**Kick-off: 5 g analog micro servo**

Our customers build small model aircraft and 1:18 to 1:24 cars. They need a light servo that turns a control horn to the angle a radio receiver commands and holds it there. Plan for 300,000 a year.

**Performance**
- Supply 4.8 to 6 V, at most 1.7 W.
- Stall torque 78 mN·m at 4.8 V (0.8 kg on a 10 mm horn) and 98 mN·m at 6 V. It must hold 26 mN·m continuously.
- 430°/s without load at 4.8 V.
- Pulses of 1 to 2 ms, fifty times a second, turn the horn through 90°. Hard stops stand 90° either side of centre.
- Free play at the horn no more than 3°.
- It must survive a 9.8 N side pull at the shaft's end, a 50 N thumb push when the horn is fitted, and a jammed control surface.

**Fit**
- 5 g without lead and plug.
- Frame opening 22 x 12.2 mm. Two mounting screws on the centre line, 26.5 mm apart, need 1.8 mm holes.
- At most 34 mm over the mounting points, 14 mm below the frame's top face and 26 mm high overall.
- Customers' horns have a 20-tooth, 3.9 mm spline and a 1.7 mm screw.
- Lead at least 120 mm long, with a three-way socket for 0.64 mm pins at 2.54 mm pitch, supply in the middle.

It works in humid summer air. Waterproofing isn't required.

**Cost**
Factory cost, tested and packed, should stay under 1.80 US dollars.

We have our own toolroom, press shop, surface-mount line, moulding hall, small-parts turning and assembly benches. Regular suppliers cover die casting, sintering, plating, springs, fasteners, small motors, bearings, sensors, cable sets and printed film.

## Design

**What the horn asks of the motor**

At 10 mm, 78 mN·m is 7.8 N, or 0.8 kg. The 430°/s is 72 rpm. A 7 x 9.8 mm coreless motor gives 0.6 mN·m at stall and 15,000 rpm on 4.8 V, so the reduction must be about 15,000 / 72 = 208:1. I estimate 63% efficiency for a greased train of four stages. Then 0.6 x 207 x 0.63 = 78 mN·m, and 6 V raises this by a quarter to 98. The 22 ohm winding draws 6 / 22 = 0.27 A at stall, or 1.6 W.

**Standing the motor beside the sensor**

A potentiometer directly under the output reads the horn's angle without extra gears. The motor could lie flat beside it, but 9.8 mm of can, 2.4 mm of shaft and the 8 mm sensor make 20.2 mm. In a 22 mm opening that leaves 0.9 mm for each end wall and no clearance, and the drive would need a right-angle stage. Standing up, motor and sensor hang side by side under a deck, with the gears above it.

**Four stages on two shafts**

Three equal stages need 5.9:1 each. Even a case that fills the 12.2 mm opening limits a wheel's pitch radius to about 4.8 mm, so its pinion gets 4.8 / 5.9 = 0.81 mm. Round a 1 mm pin that leaves 0.3 mm from bore to pitch circle, too little for a tooth root. I take four stages: 8:43, 10:37, 9:30 and 8:25, together 207:1. The first and third gears turn on a 1 mm hardened pin; the second turns loose on the sensor's shaft. The last three stages share 5.9 mm centres.

The largest wheel is 9.52 mm across. The cover's 1.1 mm side walls are hollowed to about 0.9 mm beside the wheels, which leaves 0.2 mm of running room.

**Where the teeth run out of strength**

Faces grow with load: 0.8, 0.8, 1.7 and 5.3 mm. The output wheel's working radius is 4.47 mm, so a 6 V stall puts 98 / 4.47 = 22 N on its teeth. On a 3.3 mm face I estimate up to 65 MPa at the roots if one tooth carries alone, which is about where acetal yields. Brass would cure that, but the three compound gears hold about 0.25 cm³: 0.35 g in acetal, 2.1 g in brass. The 5 g target rules it out, so the last face is 5.3 mm wide instead.

Nylon would be tougher, but damp air can swell it by about 0.5%, or 0.05 mm across a 9.5 mm wheel, against 0.02 mm of backlash. So the four gears are acetal. The motor pinion is only 2.2 mm across, swells 0.01 mm, and is nylon, which stretches over the knurled shaft without splitting.

**Keeping the last mesh's force out of the sensor**

A ball bearing at the output would cost more than the plain hole that the cover needs anyway, so the cost aim decides for a 3.96 mm journal in a 4.04 mm bore. A bearing only in the roof would sit above the mesh, and the teeth would tip the gear against the sensor's shaft. The bore therefore continues down into a track in the output wheel, first as a full sleeve and then as a half shell. The shell's full bore starts 17.7 mm above the case's underside; the middle of the wheel's face is at 19.0. The shell stands on the side that the teeth push toward.

Its ends are also the stops. A lug across the track meets them at 90° either way. At stall it presses with 98 / 2.46 = 40 N on 0.88 x 1.55 mm, or 29 MPa. The sensor turns 200°, so the stops protect it.

The pin's upper end sits in a socket in the cover. The last mesh puts at most about 17 N there, on 1.0 x 1.0 mm: 17 MPa.

**A thumb on the horn**

The 50 N push goes through the output gear into the sensor's shaft, its body, and two pillars on the bottom cover, whose screws carry it back to the top cover and the mounting ears. The pillar tips are 1.08 mm across, so they see 50 / 1.85 mm² = 27 MPa. The second gear below starts with 0.1 mm of float. The tightest spot is the shaft's end, which bears on acetal. With a 0.1 mm chamfer it would have about 0.63 mm² of flat and press with 79 MPa, and acetal yields at about 65. The chamfer is therefore only 0.03 mm, which leaves 0.85 mm²: 59 MPa before the press fit takes its share. The gear's bore has its own tapered mouth to guide the shaft in.

**Three mouldings and two screws**

Motor and sensor enter from below, gears from above, so the case is a middle part open both ways with two covers. At 300,000 a year all three are moulded, in ABS because it holds the shaft spacing in damp air. Every feature draws along the shafts with 0.5° of draft on the main walls, so no mould needs a side slide. Main walls start at 1.0 to 1.1 mm.

Four screws would fill all four corners. Two 1 x 15 mm screws on one diagonal clamp the stack and form their threads in the top cover. On the other diagonal, pegs locate the top cover and tongues locate the bottom one. Crush ribs take the play out of motor, sensor and pin.

The gears are moulded too. Their small bores must hold 0.01 mm, and the output bearing and shaft spacings 0.02 mm, which calls for precision moulds.

**Board and lead**

A 12.9 x 9.4 x 0.8 mm board fits under the sensor and beside the motor. The two pillars pass through it and locate it. It carries a controller, a 1.8 A motor bridge and a 4 V regulator. After two seconds of stall the controller cuts the drive to a third. Three wires run to the sensor, looped so that the board can be soldered outside the case, and two to the motor.

The 140 mm lead leaves through a notch at the lower seam, where a ridge squeezes its 1.1 mm insulation by 0.2 mm. Motor, sensor, pin, screws and plug are bought.

**Building and opening it**

1. Press the pinion onto the motor, then motor and sensor into the middle case from below. The motor gets a spot of adhesive.
2. Press in the gear pin to height. Its hole is 0.3 mm deeper, for length tolerance.
3. Drop on the first, second and third gears, greased.
4. Press on the output gear, with a blade in the slot at the sensor shaft's lower end to set its angle and back it.
5. Lower the top cover.
6. Solder the wires, set the board on its pillars, close the bottom cover and drive the screws from below.
7. Stick on the labels. They stay between the seams, so opening the case doesn't cut them.

With both screws out, the top cover lifts off. The output gear must then be pulled off the sensor's shaft to reach the gears under it.

**Check against the brief**

- Stall torque: to be tested, as the 78 and 98 mN·m rest on the estimated efficiency.
- Speed: probably missed, and to be tested. 15,000 / 207 = 72 rpm, or 434°/s, leaves only 1% for drag in the train. That is 0.006 mN·m at the motor, and four greased stages are likely to take more. A lower ratio would cost stall torque and a faster winding would cost power, so a motor or train with less loss must be found, or the buyer asked about a lower speed.
- Power: to be tested. At a 6 V stall, 1.64 W in the motor and 0.03 W for control leave only 2% for the winding's tolerance, and a sudden reversal would briefly draw more. The controller therefore brakes the motor to rest before reversing it, which slows the response a little. A winding under 21.6 ohm would exceed 1.7 W, so the motor order must exclude it.
- Continuous 26 mN·m, and a jammed surface: to be tested for motor heat and, in a jam, for the last two gear stages.
- Torque after the controller's cut: to be tested. 78 / 3 = 26 mN·m has nothing to spare, so the cut must be milder if the train loses more than estimated.
- Command travel of 90°: to be tested with the electronics. Stops at 90° each way: met, as the shell's ends at 102° less half the lug, 12°, give 90°.
- Free play: to be tested. I estimate 2.5°, mostly from bearing play and backlash.
- Side pull: to be tested for wear. The bearing's top edge takes 9.8 x 5.95 / 3.45 = 17 N.
- Thumb push: to be tested, because the 59 MPa at the sensor shaft's end is only a tenth below acetal's yield.
- Mass: missed. It is about 5.65 g without lead and plug; motor, sensor and pin alone are 2.2 g, and walls of about 1 mm make the case heavy. They must be thinned as far as moulding and stiffness allow; would the buyer accept the rest?
- Frame opening: the case fits, with 21.5 x 12.0 mm over the labels in 22 x 12.2 mm. The lead leaves at one end, so that end must go in first, tilted; whether it passes a thick frame is to be tested.
- Mounting holes: met, 1.8 mm at 26.5 mm.
- Outside sizes: met, with 30.6 of 34 mm over the ears, 12.5 of 14 mm below the frame's face and 25.5 of 26 mm high.
- Horn, plug and lead: met, with the 20-tooth 3.9 mm spline, a 1.4 mm pilot for the screw, the 2.54 mm socket for 0.64 mm pins, the red supply wire in its middle, and 140 mm of lead where 120 is the least.
- Humid air: to be tested. ABS and acetal serve it; nothing is sealed.
- Cost: not costed. Plain bearings, moulded gears, two screws and slide-free moulds serve it. Parts, assembly, testing and packing must be added up against the 1.80 dollars before release.

**Output teeth that can still strip**

With a 3.3 mm face the last gear stage would have no strength margin at a 6 V stall, and a blow on the horn could strip it. A model aircraft could then come down on someone, so the last mesh is 2 mm wider, with the output bearing and the gear pin as much longer: the pinion's tapered end leaves 5.1 mm in full contact, and 65 x 3.3 / 5.1 = 42 MPa. The 9:30 mesh is now the weakest: at 89% a stage, a stall puts 98 x 8 / 25 / 0.89 = 35 mN·m, or 7.8 N, on its smaller teeth, about 55 MPa over the 1.6 mm in full contact. The wider mesh costs about 0.25 g and makes the servo 25.5 mm high, within the 26; what blow both meshes stand is to be tested.

The model that follows doesn't have the thinner walls yet. They hold up its release, and so do the likely shortfall in speed, the costing and the buyer's answer on the mass.

design.py (build123d, millimetres) builds the pieces and their assembly, and ends with product, the parts list, where each made piece names the folder of its shop programs. Its other words: bodies: what moves as one, the first standing still; joins: how the copies of a body hold; joints: a tree, each at 0 in the pose drawn; stops: copies that meet at the end of a range; couples: gears, screws, belts and cables; cables: drawn only; order: each copy with the way it comes from, and how far; show: about six seconds of the product at work; yearly: how many are made in a year; spec: the ratings, loads, sizes and flows of such a product; drives: what moves each axis; tools: tool points with their payload.

FILE: design.py
"""5 g analog micro servo: three-part case, four spur stages, coreless motor, potentiometer and control board."""
import math
from collections import namedtuple

from build123d import *


# Case. Heights are measured from the underside; length and width hold at the upper seam.
LENGTH, WIDTH, CORNER_R = 21.5, 11.8, 0.7
LOWER_SEAM, UPPER_SEAM, SHOULDER, TOWER_TOP = 3.5, 12.5, 17.5, 22.8
EDGE_R, BLEND_R, SEAM_BREAK = 0.45, 0.2, 0.1
DRAFT = 0.5
WALL, COVER_WALL, RIB, INSIDE_R = 1.0, 1.1, 0.6, 0.25
THIN = 0.95  # deck, and roof of tower and dome
WELL = 0.55  # the deck lies this far under the upper seam, which leaves height for wide gears
LEAD_IN, LEAD_IN_L = 0.15, 0.3  # taper of bores, pegs and tooth ends, across and along
# Precision moulds hold the small bores to 0.01, and the output's bearing and axis spacings to 0.02 either way, as teeth this fine need
FIT_PLAY, PILOT_PLAY, LOOSE_PLAY, END_FLOAT = 0.03, 0.02, 0.1, 0.1  # running fits, standing pilots, guides, and along the axes
CRUSH, CRUSH_R, CRUSH_L = 0.04, 0.2, 2.6  # bite, radius and length of the ribs that grip pin, motor and potentiometer
CASE_H, COVER_H = UPPER_SEAM - LOWER_SEAM, SHOULDER - UPPER_SEAM
CASE_LEAN = CASE_H * math.tan(math.radians(DRAFT))
DECK_TOP = UPPER_SEAM - WELL
DECK_UNDER, CEILING, TOWER_CEILING = DECK_TOP - THIN, SHOULDER - COVER_WALL, TOWER_TOP - THIN

# Axes
OUTPUT_X = -(LENGTH - WIDTH) / 2
GEAR_CENTRES = 5.9
MOTOR_CENTRES = 5.1
PIN_X = OUTPUT_X + GEAR_CENTRES
MOTOR_X = PIN_X + MOTOR_CENTRES
TRAVEL = 90  # to each stop
HORN_R = 10  # where the user's horn takes its load

# Top cover
TOWER_D, DOME_D, TOWER_EDGE_R, CREASE_R = 11.7, 6.0, 0.7, 0.3
COLLAR_D, COLLAR_H = 4.7, 0.2
PIP_D, PIP_H, PIP_EDGE_R = 1.8, 0.8, 0.25
PIP_DIMPLE_D, PIP_DIMPLE_H, GATE_MARK_D = 1.1, 0.1, 0.6
EAR_SPAN, EAR_T, EAR_ROOT_W, EAR_TIP_W, EAR_CORNER_R, EAR_EDGE_R = 30.6, 1.2, 10.3, 8.0, 0.8, 0.25
EAR_PITCH, EAR_HOLE_D = 26.5, 1.8
WHEEL_ROOM_D, DOME_ROOM_D = 9.95, 4.3  # at the upper seam; the walls are hollowed to these
SLEEVE_R, SLEEVE_H, SHELL_H = 2.9, 2.6, 4.45  # the output bearing hangs under the tower's roof

# Corners: screws on one diagonal; on the other, pegs locate the top cover and tongues the bottom cover
CORNER_INSET = 1.35  # far enough in for ABS to fill round the screw holes
CORNER_X, CORNER_Y = LENGTH / 2 - CORNER_INSET, WIDTH / 2 - CORNER_INSET
SCREW_AT = [(CORNER_X, -CORNER_Y), (-CORNER_X, CORNER_Y)]
PEG_AT = [(CORNER_X, CORNER_Y), (-CORNER_X, -CORNER_Y)]
RECESS_R, RECESS_H = 1.05, 1.0
POST_R, POST_HOLE_D, PILOT_D = 1.45, 1.1, 0.8
PEG_D, PEG_H, TONGUE_L, TONGUE_H = 1.1, 1.6, 1.6, 0.8
SCREW_D, SCREW_L, SCREW_POINT, SCREW_HEAD_D, SCREW_HEAD_H = 1.0, 15, 0.8, 1.9, 0.83  # thread-forming pan head screw, length
CROSS_L, CROSS_W, CROSS_H = 1.1, 0.25, 0.45

# Bottom cover
FLOOR_DIMPLE_D, FLOOR_DIMPLE_H = 1.6, 0.15
LEDGE, PILLAR_D, PILLAR_Y = 0.6, 1.5, 3.15
PILLAR_AT = [(OUTPUT_X, PILLAR_Y), (OUTPUT_X, -PILLAR_Y)]

# Labels, one on each long side
LABEL_L, LABEL_H, LABEL_T, LABEL_R = 16, 8.8, 0.1, 0.2

# Gears: greased involute teeth. Each flank runs from foot to tip, and a round joins the feet through the root; these three are radii.
# Contact ratios are 1.3, and 1.2 when the load has pushed the gears apart through their play
Teeth = namedtuple("Teeth", "count module angle shift tip foot root phase", defaults=[0])
BACKLASH = 0.02  # on true centres; under load the bearing play doubles it
MOTOR_PINION, FIRST_WHEEL = Teeth(8, 0.2, 25, 0.65, 1.08, 0.73, 0.64, phase=0.5), Teeth(43, 0.2, 25, -0.65, 4.43, 4.07, 3.98)
FIRST_PINION, SECOND_WHEEL = Teeth(10, 0.25, 20, 0.5, 1.61, 1.18, 1.08, phase=0.5), Teeth(37, 0.25, 20, -0.4, 4.76, 4.38, 4.24)
SECOND_PINION, THIRD_WHEEL = Teeth(9, 0.3, 22.5, 0.5, 1.78, 1.25, 1.14), Teeth(30, 0.3, 22.5, -0.33, 4.71, 4.21, 4.06, phase=0.5)
THIRD_PINION, OUTPUT_WHEEL = Teeth(8, 0.35, 22.5, 0.45, 1.89, 1.3, 1.14, phase=0.5), Teeth(25, 0.35, 22.5, -0.07, 4.71, 4.11, 3.96)
FIRST_FACE, SECOND_FACE, THIRD_FACE, OUTPUT_FACE, WHEEL_GAP, DECK_GAP = 0.8, 0.8, 1.7, 5.3, 0.3, 0.2
NOSE_SCALE = 0.8  # each pinion tapers to this at its top, so that the next wheel drops into mesh
GEAR_GATE_R, GEAR_DIMPLE_D, GEAR_DIMPLE_H = 2.6, 1.3, 0.2  # the gate breaks off inside a dimple, clear of the wheel below
FIRST_Z = DECK_TOP + DECK_GAP
SECOND_Z = FIRST_Z + FIRST_FACE + WHEEL_GAP
THIRD_Z = SECOND_Z + SECOND_FACE + WHEEL_GAP
OUTPUT_Z = THIRD_Z + THIRD_FACE + WHEEL_GAP
STACK_TOP = TOWER_CEILING - END_FLOAT
PINION_HUB_D, PINION_HUB_H, PINION_FACE, PINION_BORE = 2.2, 0.3, 1.5, 0.79
PINION_Z = DECK_TOP - PINION_HUB_H

# Output shaft: a plain journal, then a 20-tooth, 3.9 mm horn spline with a pilot for a 1.7 mm horn screw
SHAFT_D, SHAFT_TOP, SHAFT_CHAMFER, JOURNAL_PLAY = 3.96, 25.5, 0.3, 0.08
SPLINE_TEETH, SPLINE_TIP_D, SPLINE_ROOT_D, HORN_PILOT_D, HORN_PILOT_H = 20, 3.9, 3.6, 1.4, 3.5
THRUST_D, TRACK_R, LUG_ANGLE, OUTPUT_WEB = 7.6, 3.05, 24, 0.9
KEY_DEPTH, KEY_ROUND, KEY_PRESS = 2.9, 1.2, 0.03  # bore for the potentiometer's shaft: depth, round length, interference

# Hardened gear pin, DIN 6325, pressed to height and shut in between two blind holes
PIN_D, PIN_L, PIN_TOP, PIN_BOSS_D = 1.0, 14, 23.1, 2.4
PIN_ROOM = 0.3  # under the pin, for its length tolerance
PIN_Z = PIN_TOP - PIN_L
PIN_FLOOR = PIN_Z - PIN_ROOM

# Coreless motor with a knurled shaft end. It ends clear of the floor, so that the bottom cover seats on its seam;
# its tags lie within the can's diameter, so it fits at any angle
MOTOR_D, MOTOR_L, MOTOR_EDGE_R, MOTOR_CAP_D, MOTOR_CAP_H, MOTOR_NOSE_D, MOTOR_NOSE_H = 7, 9.8, 0.4, 6.0, 1.0, 3.0, 0.5
MOTOR_SHAFT_D, MOTOR_SHAFT_OUT, MOTOR_SHAFT_IN, KNURL_TEETH, KNURL_L, KNURL_LEAD = 0.8, 2.4, 9, 10, 1.4, 0.3
MOTOR_TAG_R, MOTOR_TAG_ANGLE, MOTOR_TAG_W, MOTOR_TAG_T = 3.45, 120, 0.7, 0.25
MOTOR_BACK = DECK_UNDER - MOTOR_L
CRADLE_H, CRADLE_R, RIB_LEAD_IN = 4.6, MOTOR_D / 2 + LOOSE_PLAY, 0.3
PARTITION_X = MOTOR_X - CRADLE_R - WALL / 2

# Potentiometer: a plain round cup with a keyway in its rim
POT_D, POT_H, POT_KEYWAY, KEY_W, POT_BOSS_D = 8, 3.4, 0.4, 1.0, 3.4
POT_SHAFT_D, POT_FLAT, POT_FLAT_L, POT_RIVET_D, POT_RIVET_H, POT_SLOT_W, POT_SLOT_H = 1.2, 0.95, 2.0, 2.2, 0.3, 0.4, 0.2
WIPER_D, WIPER_T, CUP_D, CUP_DEPTH = 4.6, 0.9, 5.0, 1.2
POT_TAG_X, POT_TAG_PITCH, POT_TAG_L, POT_TAG_W, POT_TAG_T = 2.6, 1.6, 1.4, 0.8, 0.25
POT_BACK, POT_SHAFT_OUT = DECK_UNDER - POT_H, OUTPUT_Z + KEY_DEPTH - DECK_UNDER

# Control board: located by the bottom cover's two pillars, and shut in between ledges and ribs at the lower seam
BOARD_X0, BOARD_X1, BOARD_W, BOARD_T, BOARD_PLAY = -9.5, 3.4, 9.4, 0.8, 0.2
BOARD_Z = LOWER_SEAM - BOARD_T
LEAD_PAD_X, WIRE_PAD_X, WIRE_PAD_PITCH, WIRE_HOLE_D = -8.2, 1.4, 1.35, 0.5

# Lead and wires
LEAD_D = 1.1
LEAD_Z = LOWER_SEAM + LEAD_D / 2
NOTCH_W = 3.7
GRIP_W, GRIP_H = 0.4, 0.2  # a ridge in the notch squeezes the insulation
WIRE_D, WIRE_BEND_R, WIRE_LOOP_X, WIRE_DROP = 0.4, 1.2, -7, 0.5
# The 140 mm lead's middle wire, from its pad to the plug: x, y, z, heading in degrees, slope
LEAD_WAY = [(LEAD_PAD_X, 0, LEAD_Z, 180, 0), (-12, 0, LEAD_Z, 180, 0), (-24, -0.3, 2.0, 180, -0.2), (-36, -0.2, 0.6, 179, 0),
            (-61, 0.2, 0.6, 180, 0), (-66, -14, 0.6, 315, 0)]

# Receiver plug: three sockets for 0.64 mm square pins at 2.54 mm
PLUG_L, PLUG_W, PLUG_T, PLUG_KEY, PLUG_PITCH, PLUG_PIN = 14, 7.9, 2.6, 0.6, 2.54, 0.64
CONTACT_L, CONTACT_W, CONTACT_X, SOCKET_L, LANCE_X, LANCE_L, LANCE_W, LANCE_H = 10, 1.6, 3.0, 6, 7.0, 2.5, 1.0, 0.35
PLUG_AT, PLUG_TURN = (-21, -58, PLUG_T / 2), -45
PLUG_PLACE = Location(PLUG_AT, (0, 0, PLUG_TURN))
FAN_OUT_L = 12  # where the ribbon parts before the plug

UP, DOWN = (0, 0, 1), (0, 0, -1)
ON_BASE = (Align.CENTER, Align.CENTER, Align.MIN)
HANGING = (Align.CENTER, Align.CENTER, Align.MAX)


def polar(r, degrees):
    return r * math.cos(math.radians(degrees)), r * math.sin(math.radians(degrees))


def level(z):
    return Plane.XY.offset(z)


def from_below(x, y, z):
    return Location((x, y, z), (180, 0, 0))


def lean(height):
    return height * math.tan(math.radians(DRAFT))


def lead_in_hole(d, depth, mouth=LEAD_IN, flare=0.0):
    """A cored hole with a tapered mouth, running down from the origin; flare is its draft."""
    with BuildPart(mode=Mode.PRIVATE) as hole:
        with BuildSketch(Plane.XZ):
            Polygon((0, 0), (0, -depth), (d / 2, -depth), (d / 2 + flare, -mouth * LEAD_IN_L / LEAD_IN), (d / 2 + flare + mouth, 0), align=None)
        revolve(axis=Axis.Z)
    return hole.part


def lead_in_peg(d, height, taper=0.0):
    """A peg with a tapered end, rising from the origin; taper is its draft."""
    r = d / 2 - taper
    with BuildPart(mode=Mode.PRIVATE) as peg:
        with BuildSketch(Plane.XZ):
            Polygon((0, 0), (d / 2, 0), (r, height - LEAD_IN_L), (r - LEAD_IN, height), (0, height), align=None)
        revolve(axis=Axis.Z)
    return peg.part


def case_outline(inset=0.0):
    with BuildSketch(mode=Mode.PRIVATE) as outline:
        RectangleRounded(LENGTH - 2 * inset, WIDTH - 2 * inset, CORNER_R - inset)
    return outline.sketch


def case_room(inset, depth, posts):
    """The inside of a case part, rising from its seam: drafted, with rounded corners, less the corner posts."""
    with BuildPart(mode=Mode.PRIVATE) as room:
        with BuildSketch() as plan:
            Rectangle(LENGTH - 2 * inset, WIDTH - 2 * inset)
            with Locations(*posts):
                Circle(POST_R, mode=Mode.SUBTRACT)
            fillet(plan.vertices(), INSIDE_R + 2 * lean(depth))
        extrude(amount=depth)
        draft(room.faces().sort_by(Axis.Z)[1:-1], Plane.XY, DRAFT)
        fillet(room.edges().group_by(Axis.Z)[-1], INSIDE_R * 0.8)
    return room.part


def sector(inner, outer, start, end):
    with BuildSketch(mode=Mode.PRIVATE) as piece:
        with BuildLine():
            Line(polar(inner, start), polar(outer, start))
            CenterArc((0, 0), outer, start, end - start)
            Line(polar(outer, end), polar(inner, end))
            CenterArc((0, 0), inner, start, end - start)
        make_face()
    return piece.sketch


def all_round(tooth, count, phase=0):
    return Face(Wire([edge.rotate(Axis.Z, (k + phase) * 360 / count) for k in range(count) for edge in tooth.edges()]))


def gear_outline(teeth):
    """Involute spur teeth with rounded roots, the first of them phase pitches on from +X."""
    alpha = math.radians(teeth.angle)
    pitch = teeth.module * teeth.count / 2
    base = pitch * math.cos(alpha)
    thickness = teeth.module * (math.pi / 2 + 2 * teeth.shift * math.tan(alpha)) - BACKLASH / 2

    def half_angle(r):
        roll = math.acos(base / r)
        return math.degrees(thickness / (2 * pitch) + math.tan(alpha) - alpha - math.tan(roll) + roll)

    radii = [teeth.foot + (teeth.tip - teeth.foot) * (k / 4) ** 1.5 for k in range(5)]
    step = 360 / teeth.count
    rise, fall = ([polar(r, side * half_angle(r)) for r in radii] for side in (-1, 1))
    with BuildLine(mode=Mode.PRIVATE) as tooth:
        Spline(*rise)
        Line(rise[-1], fall[-1])
        Spline(*fall[::-1])
        ThreePointArc(fall[0], polar(teeth.root, step / 2), polar(teeth.foot, step - half_angle(teeth.foot)))
    return all_round(tooth, teeth.count, teeth.phase)


def pinion_teeth(teeth, height):
    """A pinion whose top end is a lead-in."""
    outline = gear_outline(teeth)
    with BuildPart(mode=Mode.PRIVATE) as pinion:
        extrude(outline, height - LEAD_IN_L, dir=UP)
        loft([level(height - LEAD_IN_L) * outline, level(height) * outline.scale(NOSE_SCALE, about=(0, 0, 0))], ruled=True)
    return pinion.part


def spline_outline():
    """Rounded teeth, just inside the journal so that they pass through the tower's bore."""
    step = 360 / SPLINE_TEETH
    flank = (SPLINE_TIP_D + SPLINE_ROOT_D) / 4
    with BuildLine(mode=Mode.PRIVATE) as tooth:
        ThreePointArc(polar(flank, -step / 4), polar(SPLINE_TIP_D / 2, 0), polar(flank, step / 4))
        ThreePointArc(polar(flank, step / 4), polar(SPLINE_ROOT_D / 2, step / 2), polar(flank, 3 * step / 4))
    return all_round(tooth, SPLINE_TEETH)


def make_top_cover():
    """Origin on the upper seam."""
    tower_foot = COVER_H - EDGE_R - SEAM_BREAK
    tower_top, ceiling, tower_ceiling = TOWER_TOP - UPPER_SEAM, CEILING - UPPER_SEAM, TOWER_CEILING - UPPER_SEAM
    root_x = LENGTH / 2 - EAR_EDGE_R
    with BuildPart() as cover:
        extrude(case_outline(), COVER_H, taper=DRAFT)
        fillet(cover.edges().group_by(Axis.Z)[-1], EDGE_R)

        # Tower over the output gear and dome over the last pinion, blended into each other and into the shoulder
        with BuildPart() as turret:
            with BuildSketch(level(tower_foot)) as plan:
                for x, d in ((OUTPUT_X, TOWER_D), (PIN_X, DOME_D)):
                    with Locations((x, 0)):
                        Circle(d / 2)
                fillet(plan.vertices().filter_by(lambda corner: abs(corner.Y) > CREASE_R), CREASE_R)
            extrude(amount=tower_top - tower_foot)
            draft(turret.faces().sort_by(Axis.Z)[1:-1], level(tower_foot), DRAFT)
            fillet(turret.edges().group_by(Axis.Z)[-1], TOWER_EDGE_R)
        on_shoulder = cover.edges().filter_by(GeomType.CIRCLE).filter_by(level(COVER_H)).filter_by_position(Axis.Z, COVER_H - 0.01, COVER_H + 0.01)
        fillet(on_shoulder.filter_by(lambda edge: edge.radius > CREASE_R), BLEND_R)
        with Locations((OUTPUT_X, 0, tower_top)):
            Cylinder(COLLAR_D / 2, COLLAR_H, align=ON_BASE)
        fillet(cover.edges().group_by(Axis.Z)[-1], COLLAR_H * 0.75)
        with Locations((PIN_X, 0, tower_top)):
            Cylinder(PIP_D / 2, PIP_H, align=ON_BASE)
        pip_foot, pip_rim = cover.edges(Select.LAST).filter_by(GeomType.CIRCLE).sort_by(Axis.Z)
        fillet(pip_rim, PIP_EDGE_R)
        fillet(pip_foot, BLEND_R)
        with Locations((PIN_X, 0, tower_top + PIP_H)):
            Cylinder(PIP_DIMPLE_D / 2, PIP_DIMPLE_H, align=HANGING, mode=Mode.SUBTRACT)
            Cylinder(GATE_MARK_D / 2, PIP_DIMPLE_H, align=HANGING)

        # Mounting ears
        with BuildPart() as ears:
            with BuildSketch() as ear:
                Polygon((root_x, -EAR_ROOT_W / 2), (EAR_SPAN / 2, -EAR_TIP_W / 2), (EAR_SPAN / 2, EAR_TIP_W / 2), (root_x, EAR_ROOT_W / 2), align=None)
                fillet(ear.vertices().group_by(Axis.X)[-1], EAR_CORNER_R)
            extrude(amount=EAR_T)
            draft(ears.faces().sort_by(Axis.Z)[1:-1], Plane.XY, 2 * DRAFT)
            fillet(ears.edges().group_by(Axis.Z)[-1].sort_by(Axis.X)[1:], EAR_EDGE_R)
            mirror(about=Plane.YZ)
        ear_roots = cover.edges().filter_by(Axis.Y).filter_by_position(Axis.Z, EAR_T - 0.01, EAR_T + 0.01).filter_by_position(Axis.X, -LENGTH / 2, LENGTH / 2)
        fillet(ear_roots, BLEND_R)
        with GridLocations(EAR_PITCH, 0, 2, 1):
            Hole(EAR_HOLE_D / 2)

        # Gear room, hollowed for the large wheels
        add(case_room(COVER_WALL, ceiling, SCREW_AT + PEG_AT), mode=Mode.SUBTRACT)
        with Locations((PIN_X, 0)):
            Cone(WHEEL_ROOM_D / 2, WHEEL_ROOM_D / 2 - lean(ceiling), ceiling, align=ON_BASE, mode=Mode.SUBTRACT)
        with BuildPart(mode=Mode.SUBTRACT) as rooms:
            for x, d, turn in ((OUTPUT_X, WHEEL_ROOM_D, 0), (PIN_X, DOME_ROOM_D, 180)):
                with Locations((x, 0)):
                    Cone(d / 2, d / 2 - lean(tower_ceiling), tower_ceiling, align=ON_BASE, rotation=(0, 0, turn))
            fillet(rooms.edges().group_by(Axis.Z)[-1], BLEND_R)

        # Output bearing and pin socket; screw pilots and peg holes
        bore = SHAFT_D + JOURNAL_PLAY
        with Locations((OUTPUT_X, 0, tower_ceiling)):
            Cylinder(SLEEVE_R, SLEEVE_H, align=HANGING)
        with Locations(from_below(OUTPUT_X, 0, tower_ceiling - SLEEVE_H)):
            add(lead_in_hole(bore, SLEEVE_H + THIN + COLLAR_H), mode=Mode.SUBTRACT)
        with Locations(from_below(PIN_X, 0, tower_ceiling)):
            add(lead_in_hole(PIN_D + PILOT_PLAY, PIN_TOP + END_FLOAT / 2 - TOWER_CEILING, LEAD_IN / 2), mode=Mode.SUBTRACT)
        for corners, d in ((SCREW_AT, PILOT_D), (PEG_AT, PEG_D + FIT_PLAY)):
            with Locations(*(from_below(x, y, 0) for x, y in corners)):
                add(lead_in_hole(d - 2 * lean(ceiling), ceiling, flare=lean(ceiling)), mode=Mode.SUBTRACT)

        # On the side that the teeth push toward, the bearing goes on as a shell past the middle of the mesh; its ends are the stops for the lug
        stop_face = TRAVEL + LUG_ANGLE / 2
        with BuildSketch(level(tower_ceiling - SHELL_H)):
            with Locations((OUTPUT_X, 0)):
                add(sector(bore / 2, SLEEVE_R, stop_face, 360 - stop_face))
        extrude(amount=SHELL_H, dir=UP)
        with Locations(from_below(OUTPUT_X, 0, tower_ceiling - SHELL_H)):
            add(lead_in_hole(bore, 2 * LEAD_IN_L), mode=Mode.SUBTRACT)
    return cover.part


def make_middle_case():
    """Origin on the lower seam."""
    deck = DECK_UNDER - LOWER_SEAM
    in_wall = WIDTH / 2 - WALL / 2
    with BuildPart() as case:
        extrude(level(CASE_H) * case_outline(), -CASE_H, taper=DRAFT)
        chamfer(case.edges().group_by(Axis.Z)[-1], SEAM_BREAK)
        add(case_room(CASE_LEAN + WALL, deck, SCREW_AT), mode=Mode.SUBTRACT)
        with Locations((MOTOR_X, 0)):
            Cone(CRADLE_R, CRADLE_R - lean(deck), deck, align=ON_BASE, rotation=(0, 0, 180), mode=Mode.SUBTRACT)
        with Locations(from_below(0, 0, CASE_H)):
            add(case_room(WALL, WELL, SCREW_AT + PEG_AT), mode=Mode.SUBTRACT)

        # Partition and two ribs that cradle the motor
        with BuildPart() as cradle:
            with BuildSketch(level(deck)):
                with Locations((PARTITION_X, 0)):
                    Rectangle(WALL, 2 * in_wall)
                with Locations((MOTOR_X, 0)):
                    with GridLocations(0, CRADLE_R + in_wall, 1, 2):
                        Rectangle(WALL, in_wall - CRADLE_R)
            extrude(amount=-CRADLE_H, taper=DRAFT)
            chamfer(cradle.edges().group_by(Axis.Z)[0].sort_by_distance((MOTOR_X, 0, 0))[:3], RIB_LEAD_IN)

        # Ribs that guide the potentiometer and keep the board down
        guide_r = POT_D / 2 + LOOSE_PLAY
        with BuildPart() as guides:
            with BuildSketch(level(deck)):
                for x, y in ((OUTPUT_X, guide_r), (PARTITION_X, WIDTH / 2 - WALL - LEDGE)):
                    with Locations((x, (y + in_wall) / 2), (x, -(y + in_wall) / 2)):
                        Rectangle(RIB, in_wall - y)
            extrude(amount=END_FLOAT - deck, taper=DRAFT)
            chamfer(guides.edges().group_by(Axis.Z)[0].sort_by_distance((OUTPUT_X, 0, 0))[:2], LEAD_IN)

        # Key that enters the potentiometer's keyway, and a rib that faces it
        with BuildPart() as key:
            with Locations((-LENGTH / 2 + WALL / 2, 0, deck)):
                Box(LENGTH / 2 - WALL / 2 + OUTPUT_X - POT_D / 2 + POT_KEYWAY, KEY_W, POT_H, align=(Align.MIN, Align.CENTER, Align.MAX))
            chamfer(key.edges().group_by(Axis.Z)[0].sort_by(Axis.X)[1:], LEAD_IN)
        with Locations((OUTPUT_X + guide_r, 0, deck)):
            Box(GEAR_CENTRES - guide_r, KEY_W, CRUSH_L, align=(Align.MIN, Align.CENTER, Align.MAX))

        # Crush ribs that grip the potentiometer and the motor
        for x, d, angles in ((OUTPUT_X, POT_D, (0, 90, 270)), (MOTOR_X, MOTOR_D, (0, 90, 180, 270))):
            with Locations(from_below(x, 0, deck)):
                with Locations(*(polar(d / 2 - CRUSH + CRUSH_R, angle) for angle in angles)):
                    add(lead_in_peg(2 * CRUSH_R, CRUSH_L))

        # Bosses for the gear pin, which three ribs hold in a close hole, and for the potentiometer's shaft, cut back for the first wheel
        with Locations((PIN_X, 0, PIN_FLOOR - WALL - LOWER_SEAM)):
            Cylinder(PIN_BOSS_D / 2, FIRST_Z - PIN_FLOOR + WALL, align=ON_BASE)
        with BuildSketch(level(DECK_TOP - LOWER_SEAM)):
            with Locations((OUTPUT_X, 0)):
                Circle(POT_BOSS_D / 2)
            with Locations((PIN_X, 0)):
                Circle(FIRST_WHEEL.tip + DECK_GAP, mode=Mode.SUBTRACT)
        extrude(amount=SECOND_Z - DECK_TOP)
        with Locations((PIN_X, 0, FIRST_Z - LOWER_SEAM)):
            add(lead_in_hole(PIN_D + PILOT_PLAY, FIRST_Z - PIN_FLOOR), mode=Mode.SUBTRACT)
        with Locations((PIN_X, 0, PIN_FLOOR - LOWER_SEAM)):
            with PolarLocations(PIN_D / 2 - CRUSH + CRUSH_R, 3):
                add(lead_in_peg(2 * CRUSH_R, CRUSH_L + PIN_ROOM))

        # Openings in the deck for the potentiometer's shaft and the motor's nose
        for x, d, mouth in ((OUTPUT_X, POT_SHAFT_D + FIT_PLAY, LEAD_IN), (MOTOR_X, MOTOR_NOSE_D + PILOT_PLAY, LEAD_IN / 2)):
            with Locations(from_below(x, 0, deck)):
                add(lead_in_hole(d, SECOND_Z - DECK_UNDER, mouth), mode=Mode.SUBTRACT)

        # Pegs, screw holes, and the notch that grips the lead
        with Locations(*((x, y, CASE_H) for x, y in PEG_AT)):
            add(lead_in_peg(PEG_D, PEG_H, lean(PEG_H)))
        for x, y in SCREW_AT:
            with Locations((x, y, CASE_H), from_below(x, y, 0)):
                add(lead_in_hole(POST_HOLE_D, CASE_H / 2, LEAD_IN / 2, lean(CASE_H / 2)), mode=Mode.SUBTRACT)
        with Locations((-LENGTH / 2, 0, 0)):
            Box(3 * WALL, NOTCH_W, LEAD_D, align=ON_BASE, mode=Mode.SUBTRACT)
        with Locations((-LENGTH / 2 + CASE_LEAN + WALL / 2, 0, LEAD_D)):
            Box(GRIP_W, NOTCH_W, GRIP_H, align=HANGING)
    return case.part


def make_bottom_cover():
    """Origin on the underside."""
    inner_x, inner_y = LENGTH / 2 - CASE_LEAN - WALL, WIDTH / 2 - CASE_LEAN - WALL
    in_wall = WIDTH / 2 - WALL / 2
    with BuildPart() as cover:
        extrude(level(LOWER_SEAM) * case_outline(CASE_LEAN), -LOWER_SEAM, taper=DRAFT)
        fillet(cover.edges().group_by(Axis.Z)[0], EDGE_R)
        chamfer(cover.edges().group_by(Axis.Z)[-1], SEAM_BREAK)

        # Tray; its wall follows the two screw recesses
        with BuildPart(mode=Mode.SUBTRACT):
            add(Pos(Z=LOWER_SEAM) * mirror(case_room(CASE_LEAN + WALL, LOWER_SEAM - WALL, SCREW_AT), mode=Mode.PRIVATE, about=Plane.XY))
            with Locations(*SCREW_AT):
                Cylinder(RECESS_R + WALL, RECESS_H + WALL, align=ON_BASE, mode=Mode.SUBTRACT)
        chamfer(cover.faces().sort_by(Axis.Z)[-1].inner_wires()[0].edges(), LEAD_IN)
        with BuildSketch():
            with Locations(*((x + math.copysign(RECESS_R, x), y + math.copysign(RECESS_R, y)) for x, y in SCREW_AT)):
                RectangleRounded(4 * RECESS_R, 4 * RECESS_R, RECESS_R)
        extrude(amount=RECESS_H, mode=Mode.SUBTRACT)
        with Locations(*(from_below(x, y, RECESS_H) for x, y in SCREW_AT)):
            add(lead_in_hole(POST_HOLE_D, LOWER_SEAM, LEAD_IN / 2), mode=Mode.SUBTRACT)

        # Ledges for the board, and room for the motor
        with BuildSketch(level(WALL)):
            for x, y in ((OUTPUT_X, PILLAR_Y), (PARTITION_X, WIDTH / 2 - WALL - LEDGE)):
                with Locations((x, (y + in_wall) / 2), (x, -(y + in_wall) / 2)):
                    Rectangle(RIB, in_wall - y)
        extrude(amount=BOARD_Z - WALL, taper=DRAFT)
        with Locations((MOTOR_X, 0, WALL)):
            Cylinder(CRADLE_R, LOWER_SEAM, align=ON_BASE, rotation=(0, 0, 180), mode=Mode.SUBTRACT)

        # Two corner tongues that enter the middle case
        for side in (-1, 1):
            for inset, top in ((-WALL / 4, LOWER_SEAM), (LOOSE_PLAY / 2, LOWER_SEAM + TONGUE_H)):
                with BuildSketch(level(WALL)):
                    RectangleRounded(2 * (inner_x - inset), 2 * (inner_y - inset), 2 * INSIDE_R)
                    RectangleRounded(2 * (inner_x - RIB), 2 * (inner_y - RIB), INSIDE_R, mode=Mode.SUBTRACT)
                    with Locations((side * inner_x, side * inner_y)):
                        Rectangle(2 * TONGUE_L, 2 * TONGUE_L, mode=Mode.INTERSECT)
                extrude(amount=top - WALL)
        chamfer(cover.edges().group_by(Axis.Z)[-1], LEAD_IN)

        # Two pillars locate the board and back the potentiometer, which takes the output's thrust.
        # With the cover the wrong way round they strike the motor.
        with Locations(*((x, y, WALL) for x, y in PILLAR_AT)):
            add(lead_in_peg(PILLAR_D, POT_BACK - WALL, lean(POT_BACK - WALL)))

        # Dimple round the gate mark
        Cylinder(FLOOR_DIMPLE_D / 2, FLOOR_DIMPLE_H, align=ON_BASE, mode=Mode.SUBTRACT)
        Cylinder(GATE_MARK_D / 2, FLOOR_DIMPLE_H, align=ON_BASE)
    return cover.part


def compound_gear(wheel, face, pinion, height, axle_d):
    """A wheel with its pinion on top."""
    with BuildPart() as gear:
        extrude(gear_outline(wheel), face, dir=UP)
        add(pinion_teeth(pinion, height))
        with Locations(from_below(0, 0, 0)):
            add(lead_in_hole(axle_d + FIT_PLAY, height), mode=Mode.SUBTRACT)
        with Locations((GEAR_GATE_R, 0, GEAR_DIMPLE_H)):
            Cylinder(GEAR_DIMPLE_D / 2, GEAR_DIMPLE_H, align=HANGING, mode=Mode.SUBTRACT)
            Cylinder(GATE_MARK_D / 2, GEAR_DIMPLE_H / 2, align=HANGING)
    return gear.part


def make_first_gear():
    return compound_gear(FIRST_WHEEL, FIRST_FACE, FIRST_PINION, THIRD_Z - FIRST_Z, PIN_D)


def make_second_gear():
    return compound_gear(SECOND_WHEEL, SECOND_FACE, SECOND_PINION, OUTPUT_Z - END_FLOAT - SECOND_Z, POT_SHAFT_D)


def make_third_gear():
    return compound_gear(THIRD_WHEEL, THIRD_FACE, THIRD_PINION, STACK_TOP - THIRD_Z, PIN_D)


def make_output_gear():
    """Origin on the underside of the wheel."""
    top, journal_top = SHAFT_TOP - OUTPUT_Z, TOWER_TOP + COLLAR_H - OUTPUT_Z
    lug_top = TOWER_CEILING - SLEEVE_H - WHEEL_GAP - OUTPUT_Z
    with BuildPart() as gear:
        extrude(gear_outline(OUTPUT_WHEEL), OUTPUT_FACE, dir=UP)

        # Thrust ring, the track for the cover's bearing with the stop lug across it, and the journal
        Cylinder(THRUST_D / 2, STACK_TOP - OUTPUT_Z, align=ON_BASE)
        with BuildPart(mode=Mode.SUBTRACT) as track:
            extrude(level(OUTPUT_WEB) * sector(SHAFT_D / 2, TRACK_R, LUG_ANGLE / 2, 360 - LUG_ANGLE / 2), OUTPUT_FACE, dir=UP)
            fillet(track.edges().group_by(Axis.Z)[0], INSIDE_R)
        with Locations((0, 0, lug_top)):
            Cylinder(TRACK_R, OUTPUT_FACE, align=ON_BASE, mode=Mode.SUBTRACT)
            Cylinder(SHAFT_D / 2, journal_top - lug_top, align=ON_BASE)

        # Spline, its end chamfered for the horn
        extrude(level(journal_top) * spline_outline(), top - journal_top, dir=UP)
        with BuildSketch(Plane.XZ):
            with Locations((SHAFT_D / 2, top)):
                Polygon((-2 * SHAFT_CHAMFER, SHAFT_CHAMFER), (SHAFT_CHAMFER, -2 * SHAFT_CHAMFER), (SHAFT_CHAMFER, SHAFT_CHAMFER), align=None)
        revolve(axis=Axis.Z, mode=Mode.SUBTRACT)
        with Locations((0, 0, top)):
            add(lead_in_hole(HORN_PILOT_D, HORN_PILOT_H), mode=Mode.SUBTRACT)

        # Bore that grips the potentiometer's shaft all round: round, then a ramp onto the flat; the shaft's end bears on its floor
        flat = POT_FLAT - POT_SHAFT_D / 2 - KEY_PRESS / 2
        with BuildPart(mode=Mode.SUBTRACT):
            with Locations(from_below(0, 0, 0)):
                add(lead_in_hole(POT_SHAFT_D - KEY_PRESS, KEY_DEPTH))
            with BuildSketch(Plane.XZ):
                Polygon((flat + 2 * LEAD_IN, KEY_ROUND - LEAD_IN_L), (flat + 2 * LEAD_IN, KEY_DEPTH), (flat, KEY_DEPTH), (flat, KEY_ROUND + LEAD_IN_L), align=None)
            extrude(amount=POT_SHAFT_D, both=True, mode=Mode.SUBTRACT)
    return gear.part


def make_motor_pinion():
    with BuildPart() as pinion:
        Cylinder(PINION_HUB_D / 2, PINION_HUB_H, align=ON_BASE)
        add(pinion_teeth(MOTOR_PINION, PINION_HUB_H + PINION_FACE))
        with Locations(from_below(0, 0, 0)):
            add(lead_in_hole(PINION_BORE, PINION_HUB_H + PINION_FACE, LEAD_IN / 2), mode=Mode.SUBTRACT)
    return pinion.part


def make_gear_pin():
    with BuildPart() as pin:
        Cylinder(PIN_D / 2, PIN_L, align=ON_BASE)
        chamfer(pin.edges().filter_by(GeomType.CIRCLE), PIN_D / 10)
    return pin.part


def make_case_screw():
    """Origin under the head."""
    with BuildPart() as screw:
        with BuildSketch(Plane.XZ):
            Polygon((0, -SCREW_L), (SCREW_D / 10, -SCREW_L), (SCREW_D / 2, SCREW_POINT - SCREW_L), (SCREW_D / 2, 0),
                    (SCREW_HEAD_D / 2, 0), (SCREW_HEAD_D / 2, SCREW_HEAD_H), (0, SCREW_HEAD_H), align=None)
        revolve(axis=Axis.Z)
        fillet(screw.edges().group_by(Axis.Z)[-1], SCREW_HEAD_H / 2)
        with Locations((0, 0, SCREW_HEAD_H)):
            Box(CROSS_L, CROSS_W, CROSS_H, align=HANGING, mode=Mode.SUBTRACT)
            Box(CROSS_W, CROSS_L, CROSS_H, align=HANGING, mode=Mode.SUBTRACT)
    return screw.part


def make_motor_can():
    """Origin on the front face."""
    with BuildPart() as can:
        Cylinder(MOTOR_D / 2, MOTOR_L - MOTOR_CAP_H, align=HANGING)
        fillet(can.edges().group_by(Axis.Z)[-1], MOTOR_EDGE_R)
        Cylinder(MOTOR_CAP_D / 2, MOTOR_L, align=HANGING)
        Cylinder(MOTOR_NOSE_D / 2, MOTOR_NOSE_H, align=ON_BASE)
        for angle in (MOTOR_TAG_ANGLE, -MOTOR_TAG_ANGLE):
            with Locations(Location((0, 0, MOTOR_CAP_H / 2 - MOTOR_L), (0, 0, angle))):
                Box(MOTOR_TAG_R, MOTOR_TAG_W, MOTOR_TAG_T, align=(Align.MIN, Align.CENTER, Align.MAX))
        with Locations((0, 0, MOTOR_NOSE_H)):
            Cylinder((MOTOR_SHAFT_D + FIT_PLAY) / 2, MOTOR_NOSE_H + MOTOR_SHAFT_IN, align=HANGING, mode=Mode.SUBTRACT)
    return can.part


def make_motor_shaft():
    with BuildPart() as shaft:
        with Locations((0, 0, MOTOR_SHAFT_OUT)):
            Cylinder(MOTOR_SHAFT_D / 2, MOTOR_SHAFT_OUT + MOTOR_SHAFT_IN, align=HANGING)
        chamfer(shaft.edges().group_by(Axis.Z)[-1], MOTOR_SHAFT_D / 10)

        # Straight knurl; its crests bite into the pinion
        with BuildSketch(level(MOTOR_SHAFT_OUT - KNURL_LEAD)):
            Polygon(*(polar(MOTOR_SHAFT_D / 2 + CRUSH * (-1) ** k, k * 180 / KNURL_TEETH) for k in range(2 * KNURL_TEETH)), align=None)
        extrude(amount=-KNURL_L)
    return shaft.part


def make_pot_body():
    """Origin on the face that lies against the deck."""
    with BuildPart() as body:
        Cylinder(POT_D / 2, POT_H, align=HANGING)
        chamfer(body.edges().group_by(Axis.Z)[-1], 2 * LEAD_IN)
        with Locations((-POT_D / 2, 0)):
            Box(2 * POT_KEYWAY, KEY_W, POT_H, align=HANGING, mode=Mode.SUBTRACT)

        # Solder tags, and the cup that holds the track
        with Locations((POT_TAG_X, 0, -POT_H)):
            with GridLocations(0, POT_TAG_PITCH, 1, 3):
                Box(POT_TAG_T, POT_TAG_W, POT_TAG_L, align=HANGING)
        CounterBoreHole((POT_SHAFT_D + 2 * FIT_PLAY) / 2, CUP_D / 2, CUP_DEPTH)
    return body.part


def make_pot_shaft():
    """The wiper's disc above the track and the riveted end below hold the shaft in its body."""
    with BuildPart() as shaft:
        with Locations((0, 0, -POT_H)):
            Cylinder(POT_SHAFT_D / 2, POT_H + POT_SHAFT_OUT, align=ON_BASE)
            Cylinder(POT_RIVET_D / 2, POT_RIVET_H, align=HANGING)
        with Locations((0, 0, -CUP_DEPTH)):
            Cylinder(WIPER_D / 2, WIPER_T, align=ON_BASE)
        with Locations((POT_FLAT - POT_SHAFT_D / 2, 0, POT_SHAFT_OUT)):
            Box(POT_SHAFT_D, POT_SHAFT_D, POT_FLAT_L, align=(Align.MIN, Align.CENTER, Align.MAX), mode=Mode.SUBTRACT)
        chamfer(shaft.edges().group_by(Axis.Z)[-1], POT_SHAFT_D / 40)  # small, as this end takes the thumb's push

        # Slot in line with the flat: a blade sets the shaft's angle and backs it while the output gear is pressed on
        with Locations((0, 0, -POT_H - POT_RIVET_H)):
            Box(POT_SLOT_W, POT_RIVET_D, POT_SLOT_H, align=ON_BASE, mode=Mode.SUBTRACT)
    return shaft.part


def make_control_board():
    """The bare board, notched for the corner posts and the motor."""
    with BuildPart() as board:
        with BuildSketch():
            with Locations(((BOARD_X0 + BOARD_X1) / 2, 0)):
                Rectangle(BOARD_X1 - BOARD_X0, BOARD_W)
            with Locations(*SCREW_AT, *PEG_AT):
                Circle(POST_R + BOARD_PLAY, mode=Mode.SUBTRACT)
            with Locations((MOTOR_X, 0)):
                Circle(MOTOR_D / 2 + BOARD_PLAY, mode=Mode.SUBTRACT)
        extrude(amount=BOARD_T)
        with Locations((WIRE_PAD_X, 0, 0)):
            with GridLocations(0, WIRE_PAD_PITCH, 1, 5):
                Hole(WIRE_HOLE_D / 2)
        with Locations(*PILLAR_AT):
            Hole((PILLAR_D + LOOSE_PLAY) / 2)
    return board.part


def make_label():
    with BuildPart() as label:
        with BuildSketch():
            RectangleRounded(LABEL_L, LABEL_H, LABEL_R)
        extrude(amount=LABEL_T)
    return label.part


def make_plug_housing():
    """The wires enter at x = 0; two bevelled edges key the plug."""
    along = (Align.MIN, Align.CENTER, Align.CENTER)
    with BuildPart() as plug:
        Box(PLUG_L, PLUG_W, PLUG_T, align=along)
        chamfer(plug.edges().filter_by(Axis.X).group_by(Axis.Z)[0], PLUG_KEY)
        with GridLocations(0, PLUG_PITCH, 1, 3):
            Box(CONTACT_X + CONTACT_L, CONTACT_W, CONTACT_W, align=along, mode=Mode.SUBTRACT)
            Box(PLUG_L, LANCE_W, LANCE_W, align=along, mode=Mode.SUBTRACT)
            with Locations((LANCE_X, 0, 0)):
                Box(LANCE_L, CONTACT_W, PLUG_T, align=(Align.MIN, Align.CENTER, Align.MIN), mode=Mode.SUBTRACT)
    return plug.part


def make_plug_contact():
    with BuildPart() as contact:
        Box(CONTACT_L, CONTACT_W, CONTACT_W, align=(Align.MIN, Align.CENTER, Align.CENTER))
        with Locations((CONTACT_L, 0, 0)):
            Box(SOCKET_L, PLUG_PIN, PLUG_PIN, align=(Align.MAX, Align.CENTER, Align.CENTER), mode=Mode.SUBTRACT)
        with BuildSketch(Plane.XZ):
            with Locations((LANCE_X - CONTACT_X, CONTACT_W / 2)):
                Polygon((0, 0), (LANCE_L, 0), (0, LANCE_H), align=None)
        extrude(amount=LANCE_W / 2, both=True)
    return contact.part


def label_place(side):
    """The middle of a long side of the middle case, leaning with its draft."""
    return Location((0, side * (WIDTH - CASE_LEAN) / 2, (LOWER_SEAM + UPPER_SEAM) / 2), (-side * (90 + DRAFT), 0, 0))


def lead_wire(k, finish):
    """One wire of the ribbon, k wires to the left of the middle one."""
    through = []
    for x, y, z, heading, slope in LEAD_WAY:
        dx, dy = polar(k * LEAD_D, heading + 90)
        through.append(["case", [x + dx, y + dy, z], [*polar(1, heading), slope]])
    for x, pitch in ((-FAN_OUT_L, LEAD_D), (-LEAD_D, PLUG_PITCH), (CONTACT_X, PLUG_PITCH)):
        through.append(["case", list((PLUG_PLACE * Pos(x, k * pitch)).position), [*polar(1, PLUG_TURN), 0]])
    return {"d": LEAD_D, "finish": finish, "through": through}


def sensor_wire(k, finish):
    """Folded back on itself, so that the board lifts clear of the case for soldering."""
    y, out = k * POT_TAG_PITCH, POT_BACK - WIRE_DROP
    back = out - 2 * WIRE_BEND_R
    return {"d": WIRE_D, "finish": finish, "through": [
        ["case", [OUTPUT_X + POT_TAG_X - POT_TAG_T / 2, y, out], [-1, 0, 0]],
        ["case", [WIRE_LOOP_X, y, out], [-1, 0, 0]],
        ["case", [WIRE_LOOP_X - WIRE_BEND_R, y, out - WIRE_BEND_R], [0, 0, -1]],
        ["case", [WIRE_LOOP_X, y, back], [1, 0, 0]],
        ["case", [WIRE_PAD_X - (back - LOWER_SEAM), k * WIRE_PAD_PITCH, back], [1, 0, 0]],
        ["case", [WIRE_PAD_X, k * WIRE_PAD_PITCH, LOWER_SEAM], [0, 0, -1]]]}


def motor_wire(side, finish):
    """Out from the tag, up past the board's edge, and over into its hole."""
    angle, tag_z = side * MOTOR_TAG_ANGLE, MOTOR_BACK + MOTOR_CAP_H / 2
    (x, y), (up_x, up_y) = polar(MOTOR_CAP_D / 2, angle), polar(MOTOR_CAP_D / 2 + WIRE_BEND_R + WIRE_D / 2, angle)
    pad_y, arch_z = 2 * side * WIRE_PAD_PITCH, LOWER_SEAM + WIRE_BEND_R / 2
    return {"d": WIRE_D, "finish": finish, "through": [
        ["case", [MOTOR_X + x, y, tag_z], [*polar(1, angle), 0]],
        ["case", [MOTOR_X + up_x, up_y, LOWER_SEAM - BOARD_T / 2], [0, 0, 1]],
        ["case", [(MOTOR_X + up_x + WIRE_PAD_X) / 2, (up_y + pad_y) / 2, arch_z + WIRE_BEND_R], [WIRE_PAD_X - MOTOR_X - up_x, pad_y - up_y, 0]],
        ["case", [WIRE_PAD_X, pad_y, LOWER_SEAM], [0, 0, -1]]]}


def hinge(name, x, z, **more):
    return {"name": name, "type": "hinge", "on": "case", "moves": name, "at": [x, 0, z], "axis": [0, 0, 1], **more}


def stage(follows, drive, pinion, wheel, between):
    return {"follows": follows, "drive": drive, "ratio": -wheel.count / pinion.count, "between": between}

MOTOR = f"coreless motor {MOTOR_D} x {MOTOR_L}, shaft 0.8 with a knurled end, 4.8 to 6 V, 15000 rpm and 0.6 mNm stall at 4.8 V, 22 ohm"
POT = "servo potentiometer 8 mm, 5k linear, 200 degrees, 1.2 mm flatted shaft, end chamfered 0.03 mm at most"
PLUG = "DC power and signal plug, JR type, 3 crimp sockets at 2.54 mm, 6 V 3 A"

if __name__ == "__main__":
    screw, label, contact = make_case_screw(), make_label(), make_plug_contact()
    assembly = Compound(children=[
        Location((0, 0, LOWER_SEAM)) * make_middle_case(),  # Middle case-1
        Location((0, 0, UPPER_SEAM)) * make_top_cover(),  # Top cover-1
        Location((0, 0, 0)) * make_bottom_cover(),  # Bottom cover-1
        Location((MOTOR_X, 0, DECK_UNDER)) * make_motor_can(),  # Motor can-1
        Location((MOTOR_X, 0, DECK_UNDER)) * make_motor_shaft(),  # Motor shaft-1
        Location((MOTOR_X, 0, PINION_Z)) * make_motor_pinion(),  # Motor pinion-1
        Location((OUTPUT_X, 0, DECK_UNDER)) * make_pot_body(),  # Potentiometer body-1
        Location((OUTPUT_X, 0, DECK_UNDER)) * make_pot_shaft(),  # Potentiometer shaft-1
        Location((PIN_X, 0, PIN_Z)) * make_gear_pin(),  # Gear pin-1
        Location((PIN_X, 0, FIRST_Z)) * make_first_gear(),  # First gear-1
        Location((OUTPUT_X, 0, SECOND_Z)) * make_second_gear(),  # Second gear-1
        Location((PIN_X, 0, THIRD_Z)) * make_third_gear(),  # Third gear-1
        Location((OUTPUT_X, 0, OUTPUT_Z)) * make_output_gear(),  # Output gear-1
        Location((0, 0, BOARD_Z)) * make_control_board(),  # Control board-1
        *[from_below(x, y, RECESS_H) * screw for x, y in SCREW_AT],  # Case screw
        *[label_place(side) * label for side in (-1, 1)],  # Label
        PLUG_PLACE * make_plug_housing(),  # Plug housing-1
        *[PLUG_PLACE * Location((CONTACT_X, k * PLUG_PITCH, 0)) * contact for k in (-1, 0, 1)],  # Plug contact
    ])

product = {
    "name": "5 g analog micro servo",
    "yearly": 300000,
    "pieces": {
        "Middle case": {"folder": "middle_case", "material": "ABS", "finish": "black plastic"},
        "Top cover": {"folder": "top_cover", "material": "ABS", "finish": "black plastic"},
        "Bottom cover": {"folder": "bottom_cover", "material": "ABS", "finish": "black plastic"},
        "Motor pinion": {"folder": "motor_pinion", "material": "PA6", "finish": "white plastic"},
        "First gear": {"folder": "first_gear", "material": "acetal (POM)", "finish": "white plastic"},
        "Second gear": {"folder": "second_gear", "material": "acetal (POM)", "finish": "white plastic"},
        "Third gear": {"folder": "third_gear", "material": "acetal (POM)", "finish": "white plastic"},
        "Output gear": {"folder": "output_gear", "material": "acetal (POM)", "finish": "white plastic"},
        "Control board": {"folder": "control_board", "material": "FR4", "finish": "green plastic"},
        "Label": {"folder": "label", "material": "PET", "finish": "#26262a plastic"},
        "Gear pin": {"bought": f"hardened dowel pin {PIN_D:g} m6 x {PIN_L}, steel, DIN 6325", "material": "hardened steel", "finish": "steel", "grams": 0.086},
        "Case screw": {"bought": f"TAPPING {SCREW_D:g}x{SCREW_L}", "finish": "nickel"},
        "Motor can": {"bought": MOTOR, "material": "steel, nickel plated", "finish": "nickel", "grams": 1.55},
        "Motor shaft": {"bought": MOTOR, "material": "stainless steel", "finish": "steel", "grams": 0.045},
        "Potentiometer body": {"bought": POT, "material": "PBT", "finish": "black plastic", "grams": 0.3},
        "Potentiometer shaft": {"bought": POT, "material": "brass", "finish": "brass", "grams": 0.2},
        "Plug housing": {"bought": PLUG, "material": "PA6", "finish": "black plastic", "grams": 0.22},
        "Plug contact": {"bought": PLUG, "material": "brass", "finish": "brass", "grams": 0.06},
    },
    "bodies": {
        "case": ["Middle case-1"],
        "output": ["Output gear-1", "Potentiometer shaft-1"],
        "third gear": ["Third gear-1"],
        "second gear": ["Second gear-1"],
        "first gear": ["First gear-1"],
        "rotor": ["Motor shaft-1", "Motor pinion-1"],
    },
    # Each press fit holds by a knurl, a flat or ribs, and is shut in endways; the motor also has a spot of adhesive, and the labels are self-adhesive
    "joins": [
        ["Motor pinion-1", "Motor shaft-1", "press"],
        ["Motor can-1", "Middle case-1", "press"],
        ["Motor can-1", "Middle case-1", "glue"],
        ["Potentiometer body-1", "Middle case-1", "press"],
        ["Gear pin-1", "Middle case-1", "press"],
        ["Output gear-1", "Potentiometer shaft-1", "press"],
        ["Label-1", "Middle case-1", "glue"],
        ["Label-2", "Middle case-1", "glue"],
    ],
    "joints": [
        hinge("output", OUTPUT_X, TOWER_TOP, range=[-TRAVEL, TRAVEL]),
        hinge("third gear", PIN_X, THIRD_Z),
        hinge("second gear", OUTPUT_X, SECOND_Z),  # runs loose on the potentiometer's shaft, not on the case
        hinge("first gear", PIN_X, FIRST_Z),
        hinge("rotor", MOTOR_X, DECK_UNDER),
    ],
    "stops": [{"joint": "output", "at": end, "between": ["Output gear-1", "Top cover-1"]} for end in (-TRAVEL, TRAVEL)],
    # 207:1 from rotor to output
    "couples": [
        stage("third gear", "output", THIRD_PINION, OUTPUT_WHEEL, ["Third gear-1", "Output gear-1"]),
        stage("second gear", "third gear", SECOND_PINION, THIRD_WHEEL, ["Second gear-1", "Third gear-1"]),
        stage("first gear", "second gear", FIRST_PINION, SECOND_WHEEL, ["First gear-1", "Second gear-1"]),
        stage("rotor", "first gear", MOTOR_PINION, FIRST_WHEEL, ["Motor pinion-1", "First gear-1"]),
    ],
    # 0.6 mN m x 207 x 63% gives a stall torque of 0.078 N m on 4.8 V and 0.098 on 6 V; 15000 rpm gives 60 degrees in 0.14 s without load.
    # Peak is the stall torque on 6 V. Rated is what the motor holds for good, a third of the stall on 4.8 V.
    "drives": [{"joint": "output", "by": ["Motor can-1", "Motor shaft-1"], "rated": 0.026, "peak": 0.098, "speed": 430, "brake": False}],
    "tools": [{"on": "Output gear-1", "at": [OUTPUT_X + HORN_R, 0, SHAFT_TOP], "payload_kg": 0.8}],
    # Supply: 4.8 to 6 V, 0.3 A at stall, from the receiver by the red and black wires to J1.2 and J1.3; U3 makes 4 V, 5 mA, from it.
    # Command: pulses by the white wire to J1.1 and the controller U1; 1.5 ms is the centre, 1 to 2 ms turn 90 degrees, and no pulse reaches a stop.
    # Sensor: potentiometer on the 4 V rail, 0.8 mA, by three wires to J2.
    # Motor: 0.27 A at stall on 6 V, cut to a third after 2 s and braked to rest before a reversal, from the 1.8 A bridge U2, which the 4 V rail keeps awake, by two wires from J3.
    # No holding brake; the drive ends when the pulses end.
    "cables": [
        lead_wire(1, "white plastic"), lead_wire(0, "#e0281e plastic"), lead_wire(-1, "black plastic"),
        sensor_wire(-1, "#e0281e plastic"), sensor_wire(0, "white plastic"), sensor_wire(1, "black plastic"),
        motor_wire(-1, "#e0281e plastic"), motor_wire(1, "blue plastic"),
    ],
    "order": [
        {"put": ["Middle case-1"]},
        {"group": "motor", "steps": [{"put": ["Motor can-1", "Motor shaft-1"]}, {"put": ["Motor pinion-1"], "from": UP, "travel": 4}]},
        {"put": ["@motor"], "from": DOWN, "travel": 14},
        {"put": ["Potentiometer body-1", "Potentiometer shaft-1"], "from": DOWN, "travel": 18},
        {"put": ["Gear pin-1"], "from": UP, "travel": 10},
        {"put": ["First gear-1"], "from": UP, "travel": 12},
        {"put": ["Second gear-1"], "from": UP, "travel": 10},
        {"put": ["Third gear-1"], "from": UP, "travel": 10},
        {"put": ["Output gear-1"], "from": UP, "travel": 10},
        {"put": ["Top cover-1"], "from": UP, "travel": 14},
        # The plug comes crimped on the lead; lead and inner wires are soldered to the board before it goes onto the pillars
        {"put": ["Plug housing-1", "Plug contact-1", "Plug contact-2", "Plug contact-3"], "from": UP, "travel": 5},
        {"group": "bottom", "steps": [{"put": ["Bottom cover-1"]}, {"put": ["Control board-1"], "from": UP, "travel": 7}]},
        {"put": ["@bottom"], "from": DOWN, "travel": 8},
        {"put": ["Case screw-1", "Case screw-2"], "from": DOWN, "travel": 17},
        {"put": ["Label-1"], "from": [0, -1, 0], "travel": 5},
        {"put": ["Label-2"], "from": [0, 1, 0], "travel": 5},
    ],
    "show": [
        {"move": {"output": 45}, "seconds": 0.8},
        {"move": {"output": -45}, "seconds": 1.2},
        {"move": {"output": 85}, "seconds": 1.4},
        {"move": {"output": -85}, "seconds": 1.8},
        {"move": {"output": 0}, "seconds": 1},
    ],
    "spec": {"grams": 5.65, "size": [None, None, SHAFT_TOP], "volts": 6, "watts": 1.7,
             # Stall, the pull of the horn at stall, and a thumb that pushes the horn on
             "loads": [{"joint": "output", "newton_metres": 0.098},
                       {"on": "Output gear-1", "newtons": 9.8, "way": [0, 1, 0], "at": [OUTPUT_X, 0, SHAFT_TOP]},
                       {"on": "Output gear-1", "newtons": 50, "way": DOWN, "at": [OUTPUT_X, 0, SHAFT_TOP]}]},
}
